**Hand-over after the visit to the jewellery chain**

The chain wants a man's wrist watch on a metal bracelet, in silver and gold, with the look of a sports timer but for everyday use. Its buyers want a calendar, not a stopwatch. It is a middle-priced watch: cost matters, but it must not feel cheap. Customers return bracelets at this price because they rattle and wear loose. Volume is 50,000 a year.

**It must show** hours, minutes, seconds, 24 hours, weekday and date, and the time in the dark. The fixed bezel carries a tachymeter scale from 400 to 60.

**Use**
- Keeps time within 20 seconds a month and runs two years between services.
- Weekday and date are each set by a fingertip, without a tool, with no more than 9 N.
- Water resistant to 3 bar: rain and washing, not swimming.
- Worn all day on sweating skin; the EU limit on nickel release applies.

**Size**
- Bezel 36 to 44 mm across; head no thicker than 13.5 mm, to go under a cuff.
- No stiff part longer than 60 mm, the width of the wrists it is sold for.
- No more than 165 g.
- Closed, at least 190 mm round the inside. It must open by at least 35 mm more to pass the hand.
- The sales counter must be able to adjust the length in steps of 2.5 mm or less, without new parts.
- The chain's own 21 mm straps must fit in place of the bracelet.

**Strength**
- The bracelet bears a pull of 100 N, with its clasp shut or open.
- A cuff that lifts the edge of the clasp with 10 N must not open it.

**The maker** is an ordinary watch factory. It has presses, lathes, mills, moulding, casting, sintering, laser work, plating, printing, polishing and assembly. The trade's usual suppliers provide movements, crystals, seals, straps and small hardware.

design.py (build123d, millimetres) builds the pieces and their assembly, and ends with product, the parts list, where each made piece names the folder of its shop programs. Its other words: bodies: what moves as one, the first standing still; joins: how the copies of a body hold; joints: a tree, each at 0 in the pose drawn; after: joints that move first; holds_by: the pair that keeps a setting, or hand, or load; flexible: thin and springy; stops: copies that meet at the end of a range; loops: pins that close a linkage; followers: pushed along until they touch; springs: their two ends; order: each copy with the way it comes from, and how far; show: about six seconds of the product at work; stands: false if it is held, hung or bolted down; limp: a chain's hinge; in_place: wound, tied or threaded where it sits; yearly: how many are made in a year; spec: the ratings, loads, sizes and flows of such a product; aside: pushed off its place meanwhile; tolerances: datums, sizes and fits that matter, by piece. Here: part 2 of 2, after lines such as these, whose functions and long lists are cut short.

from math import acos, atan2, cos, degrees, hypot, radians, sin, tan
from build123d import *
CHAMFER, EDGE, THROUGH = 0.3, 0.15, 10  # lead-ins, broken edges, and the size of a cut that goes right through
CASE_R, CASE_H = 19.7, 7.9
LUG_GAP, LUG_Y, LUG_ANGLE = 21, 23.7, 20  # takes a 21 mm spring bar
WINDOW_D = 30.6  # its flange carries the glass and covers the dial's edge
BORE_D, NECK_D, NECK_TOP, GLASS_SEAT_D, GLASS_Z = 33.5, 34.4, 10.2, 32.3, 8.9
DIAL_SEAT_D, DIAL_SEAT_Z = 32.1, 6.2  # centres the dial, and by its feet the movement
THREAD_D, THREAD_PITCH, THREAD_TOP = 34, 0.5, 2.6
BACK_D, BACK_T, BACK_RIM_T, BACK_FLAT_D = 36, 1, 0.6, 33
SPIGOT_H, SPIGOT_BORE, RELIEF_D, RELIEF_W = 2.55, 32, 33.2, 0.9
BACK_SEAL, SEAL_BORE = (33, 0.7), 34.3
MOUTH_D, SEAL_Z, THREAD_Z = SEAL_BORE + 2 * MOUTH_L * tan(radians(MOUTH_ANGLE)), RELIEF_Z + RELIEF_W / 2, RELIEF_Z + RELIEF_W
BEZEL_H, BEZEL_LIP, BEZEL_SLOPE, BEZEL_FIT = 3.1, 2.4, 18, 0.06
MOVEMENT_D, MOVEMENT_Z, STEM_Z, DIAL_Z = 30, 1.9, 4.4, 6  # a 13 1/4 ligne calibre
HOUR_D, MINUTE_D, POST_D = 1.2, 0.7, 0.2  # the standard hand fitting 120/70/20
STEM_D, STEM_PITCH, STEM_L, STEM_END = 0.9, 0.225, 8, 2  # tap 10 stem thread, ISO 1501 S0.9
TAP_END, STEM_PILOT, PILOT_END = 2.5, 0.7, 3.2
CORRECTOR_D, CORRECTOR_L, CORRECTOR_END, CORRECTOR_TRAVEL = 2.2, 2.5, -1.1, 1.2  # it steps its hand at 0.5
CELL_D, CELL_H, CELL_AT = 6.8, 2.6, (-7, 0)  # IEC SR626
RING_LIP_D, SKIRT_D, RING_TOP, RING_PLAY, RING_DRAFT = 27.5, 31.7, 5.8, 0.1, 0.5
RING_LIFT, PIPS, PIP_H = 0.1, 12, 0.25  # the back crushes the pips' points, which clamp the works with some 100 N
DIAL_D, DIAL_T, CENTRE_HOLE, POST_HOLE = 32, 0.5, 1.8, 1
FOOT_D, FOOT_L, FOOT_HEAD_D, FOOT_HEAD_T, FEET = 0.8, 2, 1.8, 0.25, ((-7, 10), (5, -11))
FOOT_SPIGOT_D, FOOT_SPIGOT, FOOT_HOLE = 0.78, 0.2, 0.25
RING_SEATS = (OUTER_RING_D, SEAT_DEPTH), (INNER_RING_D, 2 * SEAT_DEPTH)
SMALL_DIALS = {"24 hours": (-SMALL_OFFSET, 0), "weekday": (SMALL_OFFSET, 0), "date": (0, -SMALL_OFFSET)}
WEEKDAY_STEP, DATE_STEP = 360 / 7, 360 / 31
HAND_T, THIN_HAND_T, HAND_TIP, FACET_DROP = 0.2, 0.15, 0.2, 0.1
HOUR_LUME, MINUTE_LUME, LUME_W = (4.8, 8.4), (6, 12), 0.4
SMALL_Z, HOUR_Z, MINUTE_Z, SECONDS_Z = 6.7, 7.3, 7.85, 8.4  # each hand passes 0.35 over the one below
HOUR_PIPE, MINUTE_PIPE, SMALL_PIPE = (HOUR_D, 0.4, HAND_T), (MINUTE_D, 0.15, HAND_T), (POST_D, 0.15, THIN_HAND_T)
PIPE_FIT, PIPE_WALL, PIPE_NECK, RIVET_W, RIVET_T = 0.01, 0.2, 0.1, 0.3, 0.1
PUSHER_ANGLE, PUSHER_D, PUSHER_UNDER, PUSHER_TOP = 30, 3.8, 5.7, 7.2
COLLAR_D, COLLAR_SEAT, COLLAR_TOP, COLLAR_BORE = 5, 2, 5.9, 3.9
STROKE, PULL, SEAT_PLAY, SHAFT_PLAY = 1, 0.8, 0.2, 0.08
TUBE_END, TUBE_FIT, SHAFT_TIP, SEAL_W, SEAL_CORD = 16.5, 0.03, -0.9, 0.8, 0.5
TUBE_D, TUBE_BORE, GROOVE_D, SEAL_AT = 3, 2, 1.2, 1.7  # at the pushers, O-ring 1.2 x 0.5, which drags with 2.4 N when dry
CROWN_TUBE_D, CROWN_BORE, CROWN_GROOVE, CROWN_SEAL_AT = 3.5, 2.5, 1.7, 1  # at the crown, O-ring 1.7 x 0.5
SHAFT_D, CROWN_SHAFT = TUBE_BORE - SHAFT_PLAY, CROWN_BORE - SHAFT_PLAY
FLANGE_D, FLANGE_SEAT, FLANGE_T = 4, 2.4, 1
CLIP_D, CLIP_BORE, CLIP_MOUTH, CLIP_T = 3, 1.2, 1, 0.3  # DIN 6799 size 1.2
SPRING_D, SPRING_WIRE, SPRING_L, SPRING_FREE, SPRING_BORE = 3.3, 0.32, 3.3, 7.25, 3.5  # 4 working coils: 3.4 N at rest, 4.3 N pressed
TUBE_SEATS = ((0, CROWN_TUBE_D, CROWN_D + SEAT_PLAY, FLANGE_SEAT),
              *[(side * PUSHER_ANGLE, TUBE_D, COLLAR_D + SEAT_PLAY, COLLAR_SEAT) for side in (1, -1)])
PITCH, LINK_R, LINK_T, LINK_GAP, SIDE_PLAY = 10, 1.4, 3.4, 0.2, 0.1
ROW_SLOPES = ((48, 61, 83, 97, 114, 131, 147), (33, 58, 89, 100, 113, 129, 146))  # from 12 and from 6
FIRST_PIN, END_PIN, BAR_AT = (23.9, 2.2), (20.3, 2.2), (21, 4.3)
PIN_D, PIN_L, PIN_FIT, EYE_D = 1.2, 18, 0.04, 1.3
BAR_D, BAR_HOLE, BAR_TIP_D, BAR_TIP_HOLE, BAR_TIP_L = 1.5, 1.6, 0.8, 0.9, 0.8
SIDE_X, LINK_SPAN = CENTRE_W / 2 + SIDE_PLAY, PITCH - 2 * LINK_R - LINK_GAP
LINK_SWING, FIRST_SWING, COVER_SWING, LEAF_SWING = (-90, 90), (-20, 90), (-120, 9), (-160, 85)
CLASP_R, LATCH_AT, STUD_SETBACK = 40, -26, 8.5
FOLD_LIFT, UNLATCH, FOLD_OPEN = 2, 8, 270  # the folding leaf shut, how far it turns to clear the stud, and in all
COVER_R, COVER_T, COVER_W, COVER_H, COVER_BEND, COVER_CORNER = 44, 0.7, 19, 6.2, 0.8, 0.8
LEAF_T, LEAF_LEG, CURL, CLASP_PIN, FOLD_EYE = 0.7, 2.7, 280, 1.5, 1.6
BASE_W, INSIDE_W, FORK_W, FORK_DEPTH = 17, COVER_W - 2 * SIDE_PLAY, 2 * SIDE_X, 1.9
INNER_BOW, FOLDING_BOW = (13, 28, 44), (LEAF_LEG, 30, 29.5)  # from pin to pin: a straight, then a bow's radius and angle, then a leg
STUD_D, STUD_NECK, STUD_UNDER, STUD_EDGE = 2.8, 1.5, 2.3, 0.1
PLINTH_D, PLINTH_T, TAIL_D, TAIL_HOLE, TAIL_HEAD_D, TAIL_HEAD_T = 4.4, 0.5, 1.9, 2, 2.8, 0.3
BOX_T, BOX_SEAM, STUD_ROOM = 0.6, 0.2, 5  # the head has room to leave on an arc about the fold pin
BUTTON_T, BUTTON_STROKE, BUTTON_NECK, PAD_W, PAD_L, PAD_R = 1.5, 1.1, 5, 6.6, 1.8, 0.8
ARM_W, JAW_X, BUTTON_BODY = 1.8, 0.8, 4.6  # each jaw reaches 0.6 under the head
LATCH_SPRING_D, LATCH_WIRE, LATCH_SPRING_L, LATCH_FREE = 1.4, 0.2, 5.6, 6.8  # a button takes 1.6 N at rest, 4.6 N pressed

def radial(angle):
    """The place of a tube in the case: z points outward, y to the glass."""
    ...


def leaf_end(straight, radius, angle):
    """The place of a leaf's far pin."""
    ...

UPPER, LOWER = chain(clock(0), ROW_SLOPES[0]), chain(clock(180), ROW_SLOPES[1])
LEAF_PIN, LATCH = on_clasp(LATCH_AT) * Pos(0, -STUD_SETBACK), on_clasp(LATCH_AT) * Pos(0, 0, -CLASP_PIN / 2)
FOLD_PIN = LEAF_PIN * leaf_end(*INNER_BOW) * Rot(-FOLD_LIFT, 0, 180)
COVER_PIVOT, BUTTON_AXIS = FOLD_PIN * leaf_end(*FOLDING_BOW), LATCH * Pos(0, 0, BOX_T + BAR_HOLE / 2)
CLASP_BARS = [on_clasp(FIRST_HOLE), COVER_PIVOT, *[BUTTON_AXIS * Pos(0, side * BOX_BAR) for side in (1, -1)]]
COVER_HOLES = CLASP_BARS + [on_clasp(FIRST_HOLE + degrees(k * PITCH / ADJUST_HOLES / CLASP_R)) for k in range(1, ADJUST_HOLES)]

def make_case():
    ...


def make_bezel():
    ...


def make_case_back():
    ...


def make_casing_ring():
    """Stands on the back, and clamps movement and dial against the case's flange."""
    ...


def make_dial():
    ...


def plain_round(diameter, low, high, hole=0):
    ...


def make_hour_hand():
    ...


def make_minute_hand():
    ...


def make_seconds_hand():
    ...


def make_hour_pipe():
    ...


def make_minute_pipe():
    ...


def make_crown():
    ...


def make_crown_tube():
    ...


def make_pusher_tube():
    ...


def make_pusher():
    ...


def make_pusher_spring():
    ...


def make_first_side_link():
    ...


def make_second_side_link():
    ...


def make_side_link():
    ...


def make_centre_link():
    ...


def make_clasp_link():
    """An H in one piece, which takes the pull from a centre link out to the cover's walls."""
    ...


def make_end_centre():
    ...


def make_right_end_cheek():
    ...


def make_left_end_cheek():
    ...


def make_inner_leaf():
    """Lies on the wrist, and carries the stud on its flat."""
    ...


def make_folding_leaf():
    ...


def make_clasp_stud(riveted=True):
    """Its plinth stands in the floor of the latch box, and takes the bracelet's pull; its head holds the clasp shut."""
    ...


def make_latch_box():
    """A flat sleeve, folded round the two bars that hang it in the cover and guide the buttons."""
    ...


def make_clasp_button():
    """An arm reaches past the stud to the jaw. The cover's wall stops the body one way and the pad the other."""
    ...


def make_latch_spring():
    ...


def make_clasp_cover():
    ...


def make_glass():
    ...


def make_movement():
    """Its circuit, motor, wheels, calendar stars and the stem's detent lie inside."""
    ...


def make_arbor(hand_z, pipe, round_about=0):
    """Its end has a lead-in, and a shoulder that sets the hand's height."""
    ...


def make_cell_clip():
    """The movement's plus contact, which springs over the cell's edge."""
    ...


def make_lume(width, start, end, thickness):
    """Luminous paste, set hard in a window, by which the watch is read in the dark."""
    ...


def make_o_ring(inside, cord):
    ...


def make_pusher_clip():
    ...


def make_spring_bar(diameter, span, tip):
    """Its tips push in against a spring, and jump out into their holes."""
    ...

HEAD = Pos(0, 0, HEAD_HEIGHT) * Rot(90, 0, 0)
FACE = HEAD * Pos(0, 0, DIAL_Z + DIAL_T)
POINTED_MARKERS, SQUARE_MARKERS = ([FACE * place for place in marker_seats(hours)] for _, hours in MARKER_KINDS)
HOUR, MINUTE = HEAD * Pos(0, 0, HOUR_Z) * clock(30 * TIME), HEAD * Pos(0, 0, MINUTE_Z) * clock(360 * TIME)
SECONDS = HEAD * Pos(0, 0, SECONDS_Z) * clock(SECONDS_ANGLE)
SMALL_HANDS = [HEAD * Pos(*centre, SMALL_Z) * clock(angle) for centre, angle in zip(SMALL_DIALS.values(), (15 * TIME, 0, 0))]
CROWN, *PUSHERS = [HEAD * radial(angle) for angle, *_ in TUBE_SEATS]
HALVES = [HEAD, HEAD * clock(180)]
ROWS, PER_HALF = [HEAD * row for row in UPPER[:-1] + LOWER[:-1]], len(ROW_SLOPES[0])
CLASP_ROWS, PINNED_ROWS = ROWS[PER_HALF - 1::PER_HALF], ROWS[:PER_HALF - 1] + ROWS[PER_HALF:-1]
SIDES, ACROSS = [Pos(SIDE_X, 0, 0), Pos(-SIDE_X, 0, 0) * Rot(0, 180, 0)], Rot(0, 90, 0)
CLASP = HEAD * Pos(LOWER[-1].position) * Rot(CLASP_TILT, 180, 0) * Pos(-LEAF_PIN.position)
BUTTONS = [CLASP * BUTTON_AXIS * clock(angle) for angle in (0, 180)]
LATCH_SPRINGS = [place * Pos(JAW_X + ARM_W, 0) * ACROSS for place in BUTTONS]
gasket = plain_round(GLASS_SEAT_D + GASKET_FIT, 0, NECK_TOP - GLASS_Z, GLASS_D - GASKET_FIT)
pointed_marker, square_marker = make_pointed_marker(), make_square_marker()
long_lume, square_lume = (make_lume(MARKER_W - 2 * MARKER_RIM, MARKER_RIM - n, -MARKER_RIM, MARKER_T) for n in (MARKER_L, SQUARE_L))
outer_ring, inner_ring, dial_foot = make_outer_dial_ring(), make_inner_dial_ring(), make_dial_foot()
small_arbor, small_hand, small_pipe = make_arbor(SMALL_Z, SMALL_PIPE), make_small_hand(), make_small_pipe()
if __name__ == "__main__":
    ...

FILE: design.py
    corrector, pusher_seal = plain_round(CORRECTOR_D, CORRECTOR_END - CORRECTOR_L, CORRECTOR_END), make_o_ring(GROOVE_D, SEAL_CORD)
    pusher_tube, pusher, spring, clip = make_pusher_tube(), make_pusher(), make_pusher_spring(), make_pusher_clip()
    first_link, second_link, plain_link = make_first_side_link(), make_second_side_link(), make_side_link()
    centre_link, clasp_link, link_pin = make_centre_link(), make_clasp_link(), plain_round(PIN_D + PIN_FIT, -PIN_L / 2, PIN_L / 2)

    lug_bar, clasp_bar = make_spring_bar(BAR_D, LUG_GAP, BAR_TIP_L), make_spring_bar(BAR_D, COVER_W, COVER_T)
    button, latch_spring, fold_pin = make_clasp_button(), make_latch_spring(), plain_round(CLASP_PIN + PIN_FIT, -BASE_W / 2, BASE_W / 2)
    assembly = Compound(children=[
        HEAD * make_case(),  # Case
        HEAD * Pos(0, 0, CASE_H) * make_bezel(),  # Bezel
        HEAD * Pos(0, 0, GLASS_Z) * make_glass(),  # Glass
        HEAD * Pos(0, 0, GLASS_Z) * gasket,  # Glass gasket
        HEAD * make_case_back(),  # Case back
        HEAD * Pos(0, 0, SEAL_Z) * make_o_ring(*BACK_SEAL),  # Back seal
        HEAD * make_casing_ring(),  # Casing ring
        HEAD * make_movement(),  # Movement
        HEAD * make_arbor(HOUR_Z, HOUR_PIPE, MINUTE_D),  # Hour arbor
        HEAD * make_arbor(MINUTE_Z, MINUTE_PIPE, POST_D),  # Minute arbor
        HEAD * make_arbor(SECONDS_Z, SMALL_PIPE),  # Seconds arbor
        *[HEAD * Pos(centre) * small_arbor for centre in SMALL_DIALS.values()],  # Small arbor
        CROWN * plain_round(STEM_D, STEM_END - STEM_L, STEM_END),  # Stem
        *[place * corrector for place in PUSHERS],  # Corrector
        HEAD * Pos(*CELL_AT, MOVEMENT_Z) * plain_round(CELL_D, 0, CELL_H),  # Cell
        HEAD * Pos(*CELL_AT, MOVEMENT_Z) * make_cell_clip(),  # Cell clip
        HEAD * Pos(0, 0, DIAL_Z) * make_dial(),  # Dial
        *[HEAD * Pos(*foot, DIAL_Z) * dial_foot for foot in FEET],  # Dial foot
        *[FACE * Pos(*centre, -RING_SEATS[0][1]) * outer_ring for centre in SMALL_DIALS.values()],  # Outer dial ring
        *[FACE * Pos(*centre, -RING_SEATS[1][1]) * inner_ring for centre in SMALL_DIALS.values()],  # Inner dial ring
        *[place * pointed_marker for place in POINTED_MARKERS],  # Pointed marker
        *[place * square_marker for place in SQUARE_MARKERS],  # Square marker
        *[place * long_lume for place in POINTED_MARKERS],  # Long lume
        *[place * square_lume for place in SQUARE_MARKERS],  # Square lume
        HOUR * make_hour_hand(),  # Hour hand
        HOUR * make_hour_pipe(),  # Hour pipe
        HOUR * make_lume(LUME_W, *HOUR_LUME, HAND_T),  # Hour lume
        MINUTE * make_minute_hand(),  # Minute hand
        MINUTE * make_minute_pipe(),  # Minute pipe
        MINUTE * make_lume(LUME_W, *MINUTE_LUME, HAND_T),  # Minute lume
        SECONDS * make_seconds_hand(),  # Seconds hand
        *[place * small_hand for place in SMALL_HANDS],  # Small hand
        *[place * small_pipe for place in (*SMALL_HANDS, SECONDS)],  # Small pipe
        CROWN * make_crown_tube(),  # Crown tube
        CROWN * make_crown(),  # Crown
        *[place * pusher_tube for place in PUSHERS],  # Pusher tube
        *[place * pusher for place in PUSHERS],  # Pusher

        *[place * Pos(0, 0, PUSHER_UNDER - SPRING_L) * spring for place in PUSHERS],  # Pusher spring
        *[place * Pos(0, 0, -CLIP_T) * clip for place in PUSHERS],  # Pusher clip
        *[place * Pos(0, 0, SEAL_AT) * pusher_seal for place in PUSHERS],  # Pusher seal
        CROWN * Pos(0, 0, CROWN_SEAL_AT) * make_o_ring(CROWN_GROOVE, SEAL_CORD),  # Crown seal
        *[half * make_end_centre() for half in HALVES],  # End centre
        *[half * make_right_end_cheek() for half in HALVES],  # Right end cheek
        *[half * make_left_end_cheek() for half in HALVES],  # Left end cheek
        *[half * Pos(0, *BAR_AT) * ACROSS * lug_bar for half in HALVES],  # Lug bar
        *[row * side * first_link for row in ROWS[0::PER_HALF] for side in SIDES],  # First side link
        *[row * side * second_link for row in ROWS[1::PER_HALF] for side in SIDES],  # Second side link
        *[row * side * plain_link for n, row in enumerate(ROWS) if 1 < n % PER_HALF < PER_HALF - 1 for side in SIDES],  # Side link
        *[row * Pos(0, PITCH) * Rot(0, 0, 180) * centre_link for row in PINNED_ROWS],  # Centre link
        *[row * clasp_link for row in CLASP_ROWS],  # Clasp link
        *[row * Pos(0, PITCH / 2) * ACROSS * link_pin for row in PINNED_ROWS],  # Row pin
        *[half * Pos(0, *END_PIN) * ACROSS * link_pin for half in HALVES],  # Row pin
        *[row * ACROSS * link_pin for row in ROWS],  # Hinge pin
        CLASP * LEAF_PIN * make_inner_leaf(),  # Inner leaf
        CLASP * FOLD_PIN * make_folding_leaf(),  # Folding leaf
        CLASP * make_clasp_cover(),  # Clasp cover
        CLASP * LATCH * make_clasp_stud(),  # Clasp stud
        CLASP * BUTTON_AXIS * make_latch_box(),  # Latch box
        *[place * button for place in BUTTONS],  # Clasp button
        *[place * latch_spring for place in LATCH_SPRINGS],  # Latch spring
        *[CLASP * place * ACROSS * fold_pin for place in (FOLD_PIN, LEAF_PIN)],  # Fold pin
        *[CLASP * place * ACROSS * clasp_bar for place in CLASP_BARS],  # Clasp bar
    ])


def at(place):
    return list(place.position)


def way(place, axis):
    """An axis of a place, in the product's frame."""
    return [round(v, 6) for v in (place * Pos(axis)).position - place.position]


def copies(name, count):
    return [f"{name}-{n + 1}" for n in range(count)]


def made(material, finish, *names, **more):
    return {name: {"folder": name.lower().replace(" ", "_"), "material": material, "finish": finish, **more} for name in names}


def put(names, source=None, travel=25):
    names = [names] if isinstance(names, str) else names
    return {"put": names, "from": source, "travel": travel} if source else {"put": names}


def thread(male, d, pitch, low, high):
    return [{"male": male, "d": d, "pitch": pitch, "from": [0, 0, low], "to": [0, 0, high]}]


def fit(d, where, band, **more):
    """A round face, by a point on its axis, or by its height on the piece's own."""
    return {"at": at(where) if isinstance(where, Location) else [0, 0, where], "d": d, "size": band, **more}


def seat(point, within):
    return {"at": point, "place": within}


def held(*features, **more):
    return {"features": features, **more}


def machined(*features, **more):
    return held(*features, general="ISO 2768-fH", **more)


def tube_fits(tube_d, bore_d, *more):
    """Shank and hole each take a quarter of their interference."""
    return machined(fit(tube_d + TUBE_FIT, 1, [-TUBE_FIT / 4, 0]), fit(bore_d, 1, "H7", ra=0.8), *more, datums=[[(tube_d + TUBE_FIT) / 2, 0, 1]])


def pin_holes(*points):
    return held(*[fit(PIN_D, Pos(point), [0, PIN_FIT / 2]) for point in points])


def hands_after(minutes):
    """The movement's train: 12 to 1 from minutes to hours, 2 to 1 on to the 24-hour hand."""
    return {"minutes": 6 * minutes, "hours": minutes / 2, "24 hours": minutes / 4}

def row_pieces(row):
    """A row's centre link, its two side links and the pin that fixes them; at the clasp, one piece."""
    half, k = divmod(row, PER_HALF)
    if k == PER_HALF - 1:
        return [f"Clasp link-{half + 1}"]
    name = SIDE_LINKS[min(k, 2)]
    pair = half if k < 2 else half * (PER_HALF - 3) + k - 2
    return [f"Centre link-{row - half + 1}", f"{name}-{2 * pair + 1}", f"{name}-{2 * pair + 2}", f"Row pin-{row - half + 1}"]


def end_pieces(n):
    return [*[f"{name}-{n}" for name in END_LINKS], f"Row pin-{len(PINNED_ROWS) + n}"]


def link_hinge(row):
    half, k = divmod(row, PER_HALF)
    bend = ROW_SLOPES[half][k] - (ROW_SLOPES[half][k - 1] if k else 0)
    return {"name": f"link {row + 1}", "type": "hinge", "on": f"row {row}" if k else "head", "moves": f"row {row + 1}", "at": at(ROWS[row]),
            "axis": way(ROWS[row], LEFT), "range": [end - bend for end in (LINK_SWING if k else FIRST_SWING)], "limp": True}


def bracelet_half(n, half):
    """End link and rows are pinned up aside, then sprung in between the lugs."""
    def pinned(pieces):
        return [put(*step) for step in zip(pieces, (None, way(half, RIGHT), way(half, LEFT), RIGHT))]

    steps = pinned(end_pieces(n))
    for row in range((n - 1) * PER_HALF, n * PER_HALF):
        steps += [{"group": f"row {row + 1}", "steps": pinned(row_pieces(row))},
                  put(f"@row {row + 1}", way(ROWS[row], (0, 1, 0)), 6), put(f"Hinge pin-{row + 1}", RIGHT)]
    return [{"group": f"bracelet {n}", "steps": [*steps, put(f"Lug bar-{n}", RIGHT)]}, put(f"@bracelet {n}", way(half, (0, 1, 0)))]


def fit_pusher(n, name, place):
    outside, inside = way(place, (0, 0, 1)), way(place, (0, 0, -1))
    return [{"group": f"{name} pusher", "steps": [put(f"Pusher-{n}"), put(f"Pusher spring-{n}", inside), put(f"Pusher seal-{n}", inside)]},
            put(f"@{name} pusher", outside), put(f"Pusher clip-{n}", BEHIND)]


RIGHT, LEFT, FRONT, BEHIND = (1, 0, 0), (-1, 0, 0), (0, -1, 0), (0, 1, 0)
STEEL, BRASS = "stainless steel 316", "brass C260"
STRIP = "stainless steel 304"  # strip is rolled half hard, but annealed for the drawn cover; wire is drawn hard
GOLD = "gold"  # on steel, a vacuum coat of nitride and gold
SILVER = "polished stainless steel"  # the outer links are brushed
MOVEMENT = {"bought": "quartz watch movement 30 x 4.1, 1.55 V, 24-hour, weekday and date hands, fitting 120/70/20, tap 10 stem",
            "finish": "brass"}
SPRING_BAR = {"material": STRIP, "finish": SILVER, "flexible": True}  # it doesn't bend: its tips telescope
UNIT = ["Movement-1", "Hour arbor-1", "Minute arbor-1", "Seconds arbor-1", *copies("Small arbor", 3), *copies("Corrector", 2), "Cell clip-1"]
RINGS = [*copies("Outer dial ring", 3), *copies("Inner dial ring", 3)]
MARKERS = [*copies("Pointed marker", len(POINTED_MARKERS)), *copies("Square marker", len(SQUARE_MARKERS))]
FILLS = [*copies("Long lume", len(POINTED_MARKERS)), *copies("Square lume", len(SQUARE_MARKERS))]
HANDS = {"seconds": ("Seconds arbor-1", "Small pipe-4", "Seconds hand-1"),
         "minutes": ("Minute arbor-1", "Minute pipe-1", "Minute hand-1", "Minute lume-1"),
         "hours": ("Hour arbor-1", "Hour pipe-1", "Hour hand-1", "Hour lume-1"),
         **{name: (f"Small arbor-{n}", f"Small pipe-{n}", f"Small hand-{n}") for n, name in enumerate(SMALL_DIALS, 1)}}
PUSH = STROKE - (SHAFT_TIP - CORRECTOR_END)  # what is left of a pusher's stroke after its idle gap
SETTERS = list(zip((1, 2), ("weekday", "date"), PUSHERS))
SIDE_LINKS, END_LINKS = ("First side link", "Second side link", "Side link"), ("End centre", "Right end cheek", "Left end cheek")
ROW_PIECES = [row_pieces(row) for row in range(len(ROWS))]
RELEASED = {"button 1": BUTTON_STROKE, "button 2": BUTTON_STROKE}
PRESSED = {f"Clasp button-{n}": way(place, (-BUTTON_STROKE, 0, 0)) for n, place in enumerate(BUTTONS, 1)}
OFF_WRIST, TO_WRIST = way(BUTTONS[0], (0, 0, 1)), way(BUTTONS[0], (0, 0, -1))

product = {
    "name": "Two-tone quartz calendar wrist watch",
    "yearly": 50000,
    "pieces": {
        **made(STEEL, SILVER, "Case", threads=thread(False, THREAD_D, THREAD_PITCH, THREAD_Z, THREAD_TOP)),
        **made(STEEL, SILVER, "Case back", threads=thread(True, THREAD_D, THREAD_PITCH, THREAD_Z, SPIGOT_H)),
        **made(STEEL, GOLD, "Crown", threads=thread(False, STEM_D, STEM_PITCH, 0, TAP_END)),
        **made(STEEL, GOLD, "Bezel", "Pusher tube", "Pusher"),
        **made(STEEL, SILVER, "Crown tube"),
        **made("acetal (POM)", "white plastic", "Casing ring"),
        **made(BRASS, "#1c1c1c paint", "Dial"),  # pad-printed in white with day names, dates and hours
        **made(BRASS, "brass", "Dial foot"),
        **made(BRASS, GOLD, "Outer dial ring", "Inner dial ring", "Pointed marker", "Square marker"),
        **made(BRASS, GOLD, "Hour hand", "Minute hand", "Seconds hand", "Small hand"),
        **made(BRASS, GOLD, "Hour pipe", "Minute pipe", set=True),
        **made(STEEL, GOLD, "End centre", "Centre link"),
        **made(STEEL, SILVER, *END_LINKS[1:], *SIDE_LINKS, "Clasp link"),
        **made(STRIP, SILVER, "Pusher spring", "Latch spring", "Inner leaf", "Folding leaf", "Clasp cover", "Latch box", "Clasp button"),
        **made(STEEL, SILVER, "Clasp stud", set=True),
        "Small pipe": {"bought": "seconds-hand pipe for a 0.20 post, to rivet", "material": BRASS, "finish": GOLD},
        "Movement": {**MOVEMENT, "grams": 6},
        **{name: MOVEMENT for name in ("Hour arbor", "Minute arbor", "Seconds arbor", "Small arbor", "Corrector")},
        "Stem": {**MOVEMENT, "finish": "steel", "threads": thread(True, STEM_D, STEM_PITCH, -4 * STEM_PITCH, STEM_END)},
        "Cell clip": {**MOVEMENT, "flexible": True},
        "Cell": {"bought": "silver-oxide button cell SR626SW 1.55 V 28 mAh", "finish": SILVER, "grams": 0.4},
        "Glass": {"bought": "flat tempered mineral watch glass 31.5 x 1.8, bevelled on both edges", "material": "glass", "finish": "clear"},
        "Glass gasket": {"bought": "watch glass I-ring gasket 31.5 x 0.45 x 1.3", "material": "PA6", "finish": "grey plastic"},
        "Back seal": {"bought": "ORING 33x0.7", "material": "rubber NBR"},
        "Pusher seal": {"bought": "ORING 1.2x0.5", "material": "rubber NBR"},
        "Crown seal": {"bought": "ORING 1.7x0.5", "material": "rubber NBR"},
        "Pusher clip": {"bought": "E-clip DIN 6799 size 1.2", "material": "stainless spring steel 301", "finish": SILVER, "flexible": True},
        "Lug bar": {"bought": "watch spring bar 1.5 x 21", **SPRING_BAR},
        "Clasp bar": {"bought": "watch spring bar 1.5 x 19", **SPRING_BAR},
        "Row pin": {"bought": "knurled bracelet pin 1.2 x 18", "material": STRIP, "finish": SILVER},
        "Fold pin": {"bought": "knurled bracelet pin 1.5 x 17", "material": STRIP, "finish": SILVER},
        "Hinge pin": {"bought": "split spring pin for bracelets 1.2 x 18", "material": STRIP, "finish": SILVER},
        **{f"{name} lume": {"bought": "luminous resin paste", "material": "resin", "finish": "white plastic"}
           for name in ("Long", "Square", "Hour", "Minute")},
    },
    "bodies": {
        "head": ["Case-1"],
        **HANDS,
        "crown": ["Stem-1", "Crown-1", "Crown seal-1"],
        **{f"{name} pusher": [f"Pusher-{n}", f"Pusher clip-{n}", f"Pusher seal-{n}"] for n, name, _ in SETTERS},
        **{f"{name} corrector": [f"Corrector-{n}"] for n, name, _ in SETTERS},
        **{f"row {n}": [*pieces, f"Hinge pin-{n}"] for n, pieces in enumerate(ROW_PIECES, 1)},
        "inner leaf": ["Inner leaf-1", "Clasp stud-1", *copies("Fold pin", 2)],
        "folding leaf": ["Folding leaf-1"],
        "cover": ["Clasp cover-1", "Latch box-1", *copies("Latch spring", 2), *copies("Clasp bar", 4)],
        **{f"button {n}": [f"Clasp button-{n}"] for n in (1, 2)},
    },
    "joins": [
        *[[name, "Case-1", "press"] for name in ("Bezel-1", "Glass gasket-1")],
        *[[tube, "Case-1", "press"] for tube in ("Crown tube-1", *copies("Pusher tube", 2))],  # wetted with sealant
        ["Glass-1", "Glass gasket-1", "press"],
        ["Cell-1", "Cell clip-1", "snap"],
        ["Crown-1", "Stem-1", "glue"],  # cement locks the thread
        *[[foot, "Dial-1", "solder"] for foot in copies("Dial foot", 2)],  # soft solder at 230 C, which leaves the brass hard and flat
        *[[name, "Dial-1", "glue"] for name in RINGS + MARKERS + FILLS],
        *[[lume, hand, "glue"] for _, _, hand, *fill in HANDS.values() for lume in fill],  # the paste is its own glue
        *[join for arbor, pipe, hand, *_ in HANDS.values() for join in ([pipe, hand, "stake"], [pipe, arbor, "press"])],
        *[[f"Pusher clip-{n}", f"Pusher-{n}", "snap"] for n in (1, 2)],
        *[[f"Lug bar-{n}", "Case-1", "snap"] for n in (1, 2)],
        *[[bar, "Clasp cover-1", "snap"] for bar in copies("Clasp bar", 4)],
        *[[pin, link, "press"] for *links, pin in (end_pieces(1), end_pieces(2), *ROW_PIECES) for link in links],
        *[[f"Hinge pin-{n}", link, "press"] for n, pieces in enumerate(ROW_PIECES, 1) for link in pieces[1:3] or pieces],
        *[[pin, "Inner leaf-1", "press"] for pin in copies("Fold pin", 2)],
        ["Clasp stud-1", "Inner leaf-1", "stake"],
    ],
    "joints": [  # the wheels that couple hands, crown and correctors lie undrawn in the movement
        *[{"name": name, "type": "hinge", "on": "head", "moves": name, "at": at(FACE * Pos(SMALL_DIALS.get(name, (0, 0)))), "axis": BEHIND,
           "holds_by": ["Movement-1", arbor]} for name, (arbor, *_) in HANDS.items()],
        {"name": "crown", "type": "turn-slide", "on": "head", "moves": "crown", "at": at(CROWN), "axis": RIGHT, "range": [0, PULL],
         "holds_by": ["Movement-1", "Stem-1"]},
        *[{"name": f"{name} {part}", "type": "slide", "on": "head", "moves": f"{name} {part}", "at": at(place),
           "axis": way(place, (0, 0, -1)), "range": [0, travel]}  # a corrector could go 0.4 further
          for _, name, place in SETTERS for part, travel in (("pusher", STROKE), ("corrector", PUSH))],
        *[link_hinge(n) for n in range(len(ROWS))],
        {"name": "cover link", "type": "hinge", "on": f"row {PER_HALF}", "moves": "cover", "at": at(HEAD * UPPER[-1]), "axis": RIGHT,
         "range": COVER_SWING, "limp": True},
        {"name": "leaf link", "type": "hinge", "on": f"row {len(ROWS)}", "moves": "inner leaf", "at": at(HEAD * LOWER[-1]), "axis": RIGHT,
         "range": LEAF_SWING, "limp": True},
        *[{"name": name, "type": "slide", "on": "cover", "moves": name, "at": at(place), "axis": way(place, LEFT), "range": [0, BUTTON_STROKE]}
          for name, place in zip(RELEASED, BUTTONS)],
        {"name": "clasp", "type": "hinge", "on": "inner leaf", "moves": "folding leaf", "at": at(CLASP * FOLD_PIN), "axis": RIGHT,
         "range": [0, FOLD_OPEN], "after": RELEASED, "holds_by": ["Clasp stud-1", "Clasp button-1"], "limp": True},  # once the jaws let go
    ],
    "loops": [{"between": ["cover", "folding leaf"], "at": at(CLASP * COVER_PIVOT), "axis": RIGHT}],
    "stops": [*[{"joint": f"{name} pusher", "at": end, "between": [f"{part}-{n}", f"Pusher tube-{n}"]}
                for n, name, _ in SETTERS for end, part in ((0, "Pusher clip"), (STROKE, "Pusher"))],
              *[{"joint": f"button {n}", "at": end, "between": [f"Clasp button-{n}", "Clasp cover-1"]}
                for n in (1, 2) for end in (0, BUTTON_STROKE)],
              {"joint": "clasp", "at": 0, "between": ["Latch box-1", "Inner leaf-1"]}],
    "followers": [{"joint": f"{name} corrector", "between": [f"Corrector-{n}", f"Pusher-{n}"], "toward": -1} for n, name, _ in SETTERS],
    "springs": [*[{"copy": f"Pusher spring-{n}", "from": ["head", at(place * Pos(0, 0, PUSHER_UNDER - SPRING_L))],
                   "to": [f"{name} pusher", at(place * Pos(0, 0, PUSHER_UNDER))]} for n, name, place in SETTERS],
                *[{"copy": f"Latch spring-{n}", "from": [f"button {3 - n}", at(place)],
                   "to": [f"button {n}", at(place * Pos(0, 0, LATCH_SPRING_L))]} for n, place in enumerate(LATCH_SPRINGS, 1)]],
    "order": [
        put("Case-1"), put("Crown tube-1", RIGHT),
        *[put(f"Pusher tube-{n}", way(place, (0, 0, 1))) for n, _, place in SETTERS],
        *[step for setter in SETTERS for step in fit_pusher(*setter)],
        put("Glass gasket-1", FRONT), put("Glass-1", FRONT), put("Bezel-1", FRONT),  # the empty case is now tested for leaks
        *[{"group": f"{name} hand", "steps": [put(hand), put(pipe, BEHIND, 1), *[{"put": [lume], "in_place": "poured"} for lume in fill]]}
          for name, (_, pipe, hand, *fill) in HANDS.items()],
        {"group": "dial", "steps": [put("Dial-1"), put(copies("Dial foot", 2), BEHIND), put(RINGS, FRONT), put(MARKERS, FRONT),
                                    {"put": FILLS, "in_place": "poured"}]},
        {"group": "works", "steps": [put(UNIT), put("@dial", FRONT), *[put(f"@{name} hand", FRONT) for name in reversed(HANDS)]]},
        put("@works", BEHIND),
        put("Casing ring-1", BEHIND),
        {"group": "crown", "steps": [put("Crown-1"), put("Crown seal-1", LEFT), put("Stem-1", LEFT)]},
        put("@crown", RIGHT),  # the stem clicks into the movement's detent
        put("Cell-1", BEHIND),
        {"group": "back", "steps": [put("Case back-1"), put("Back seal-1", FRONT)]}, put("@back", BEHIND),
        *[step for n, half in enumerate(HALVES, 1) for step in bracelet_half(n, half)],
        {"group": "leaves", "steps": [put("Inner leaf-1"), put("Clasp stud-1", OFF_WRIST, 3), put("Folding leaf-1", BEHIND),
                                      put(["Fold pin-1", "Clasp bar-2"], RIGHT)]},
        {"group": "clasp", "steps": [put("Clasp button-1"), put("Clasp button-2", OFF_WRIST), put(copies("Latch spring", 2), OFF_WRIST),
                                     put("Latch box-1", RIGHT), put(["Clasp bar-3", "Clasp bar-4"], RIGHT), put("Clasp cover-1", OFF_WRIST),
                                     {**put("@leaves", TO_WRIST), "aside": PRESSED}]},
        put("Clasp bar-1", RIGHT), put("@clasp", BEHIND), put("Fold pin-2", RIGHT),
    ],
    "show": [
        {"move": {"seconds": 360, **hands_after(1)}, "seconds": 1.5, "steady": True},
        {"move": {"crown.slide": PULL}, "seconds": 0.3},
        {"move": {"crown.turn": 720, **hands_after(61)}, "seconds": 1.3},
        {"move": {"crown.slide": 0}, "seconds": 0.2},
        {"move": {"weekday pusher": STROKE, "weekday": WEEKDAY_STEP}, "seconds": 0.3},
        {"move": {"weekday pusher": 0}, "seconds": 0.2},
        {"move": {"date pusher": STROKE, "date": DATE_STEP}, "seconds": 0.3},
        {"move": {"date pusher": 0}, "seconds": 0.2},
        {"move": RELEASED, "seconds": 0.2},
        {"move": {"clasp": UNLATCH, "cover link": UNLATCH}, "seconds": 0.2},
        {"move": {"clasp": 170, "cover link": 0}, "seconds": 0.7},
        {"move": {"clasp": UNLATCH, "cover link": UNLATCH}, "seconds": 0.7},
        {"move": {"clasp": 0, "cover link": 0}, "seconds": 0.2},
        {"move": dict.fromkeys(RELEASED, 0), "seconds": 0.2},
    ],
    "tolerances": {
        "Case": machined(fit(NECK_D, GLASS_Z, [-BEZEL_FIT / 4, 0]), fit(GLASS_SEAT_D, GLASS_Z + CHAMFER, "H7", ra=0.8),
                         fit(SEAL_BORE, SEAL_Z, "H8", ra=0.8), fit(DIAL_SEAT_D, DIAL_SEAT_Z + EDGE, "H8"),
                         seat([WINDOW_D / 2 + CHAMFER, 0, DIAL_Z + DIAL_T], 0.03), seat([WINDOW_D / 2 + CHAMFER, 0, GLASS_Z], 0.05),
                         *[fit(tube_d, radial(angle) * Pos(0, 0, 1), [0, TUBE_FIT / 4], position=0.1) for angle, tube_d, *_ in TUBE_SEATS],
                         datums=[[CHAMFER - BACK_D / 2, 0, 0], [-DIAL_SEAT_D / 2, 0, DIAL_SEAT_Z + EDGE],
                                 at(radial(0) * Pos(CROWN_TUBE_D / 2, 0, 2))]),
        "Bezel": machined(fit(NECK_D - BEZEL_FIT, 1, [0, BEZEL_FIT / 4])),
        "Case back": machined(fit(RELIEF_D, SEAL_Z, "h8", ra=0.8), seat([MOVEMENT_D / 2, 0, 0], 0.03)),
        "Crown tube": tube_fits(CROWN_TUBE_D, CROWN_BORE),
        "Pusher tube": tube_fits(TUBE_D, TUBE_BORE, seat([(TUBE_BORE + EDGE) / 2, 0, 0], 0.03),
                                 seat([COLLAR_BORE / 2 - EDGE, 0, PUSHER_UNDER - STROKE], 0.03)),

        "Crown": machined(fit(CROWN_SHAFT, FLANGE_SEAT, "h8"), fit(CROWN_GROOVE, CROWN_SEAL_AT, "h9", ra=0.8),
                          fit(STEM_PILOT, TAP_END + CHAMFER, "H10")),
        "Pusher": machined(fit(SHAFT_D, 1, "h8"), fit(GROOVE_D, SEAL_AT, "h9", ra=0.8), seat([0, 0, SHAFT_TIP], 0.03),
                           seat([CLIP_BORE / 2 + EDGE, 0, -CLIP_T], 0.03), datums=[[SPRING_D / 2, 0, PUSHER_UNDER], [SHAFT_D / 2, 0, 1]]),
        "Casing ring": held(seat([RING_LIP_D / 2 + CHAMFER, 0, RING_LIFT], 0.07), datums=[[RING_LIP_D / 2 + CHAMFER, 0, MOVEMENT_Z]]),
        "Dial": held(fit(DIAL_D, DIAL_T / 2, "js10"), *[fit(FOOT_D, Pos(*foot, FOOT_HOLE / 2), "H9", position=0.04) for foot in FEET]),
        **{name: held(fit(arbor - PIPE_FIT, 0, [-PIPE_FIT / 2, PIPE_FIT / 2]))
           for name, arbor in (("Hour pipe", HOUR_D), ("Minute pipe", MINUTE_D))},
        **{name: pin_holes((1, 0, 0), (1, PITCH / 2, 0)) for name in SIDE_LINKS},
        **{name: pin_holes((side * (SIDE_X + 1), *END_PIN)) for name, side in zip(END_LINKS, (0, 1, -1))},
        "Centre link": pin_holes((0, PITCH / 2, 0)),
        "Clasp link": pin_holes((SIDE_X + 1, 0, 0), (-SIDE_X - 1, 0, 0)),
        "Inner leaf": held(fit(TAIL_HOLE, Pos(0, STUD_SETBACK, -(CLASP_PIN + LEAF_T) / 2), "H12"), fit(CLASP_PIN, Pos(), "h12"),
                           *[fit(CLASP_PIN, leaf_end(*INNER_BOW) * side * Pos(1, 0), "h12", position=0.3) for side in SIDES]),
        "Folding leaf": held(fit(FOLD_EYE, Pos(), "H12"), fit(FOLD_EYE, leaf_end(*FOLDING_BOW), "H12", position=0.3)),
        "Clasp cover": held(*[fit(BAR_TIP_HOLE, place * Pos((COVER_W + COVER_T) / 2, 0), "H12", position=0.15) for place in COVER_HOLES]),
        "Clasp stud": machined(fit(STUD_NECK, 1, "h10"), fit(PLINTH_D, STUD_EDGE, "h10"), seat([1, 0, STUD_UNDER], 0.03),
                               datums=[[STUD_D / 2, 0, 0]]),
        "Latch box": held(fit(STUD_ROOM, -(BAR_HOLE + BOX_T) / 2, "H12")),

        "Clasp button": held(seat([-JAW_X, 0, 0], 0.05), datums=[[COVER_W / 2, BUTTON_NECK / 2 + 1, 0]]),
    },
    "stands": False,
    "spec": {"grams": 130, "volts": 1.55, "ip": 68,  # tight at 3 bar: for splashes, not for swimming
             "work": [{"drive": f"{name} pusher", "by": "finger", "out": f"{name} corrector", "travel": PUSH, "newtons": 2}
                      for _, name, _ in SETTERS],
             "loads": [{"on": "Glass-1", "newtons": 225, "way": BEHIND},  # water at 3 bar
                       {"on": "Crown-1", "newtons": 50, "way": BEHIND},  # a knock from the front
                       *[{"on": name, "newtons": 100, "way": way(CLASP * LATCH, (0, side, 0)),
                          "at": at(CLASP * LATCH * Pos(0, -PLINTH_D / 2, BOX_T / 2))}
                         for name, side in (("Clasp stud-1", 1), ("Latch box-1", -1))],  # a pull along the bracelet
                       {"on": "Clasp stud-1", "newtons": 100, "way": OFF_WRIST},  # a cuff lifts the cover's tail with a tenth of this
                       {"on": "Clasp button-1", "newtons": 50, "way": TO_WRIST, "at": at(BUTTONS[0] * Pos(-STUD_D / 2, 0, BUTTON_T / 2))}]},
}
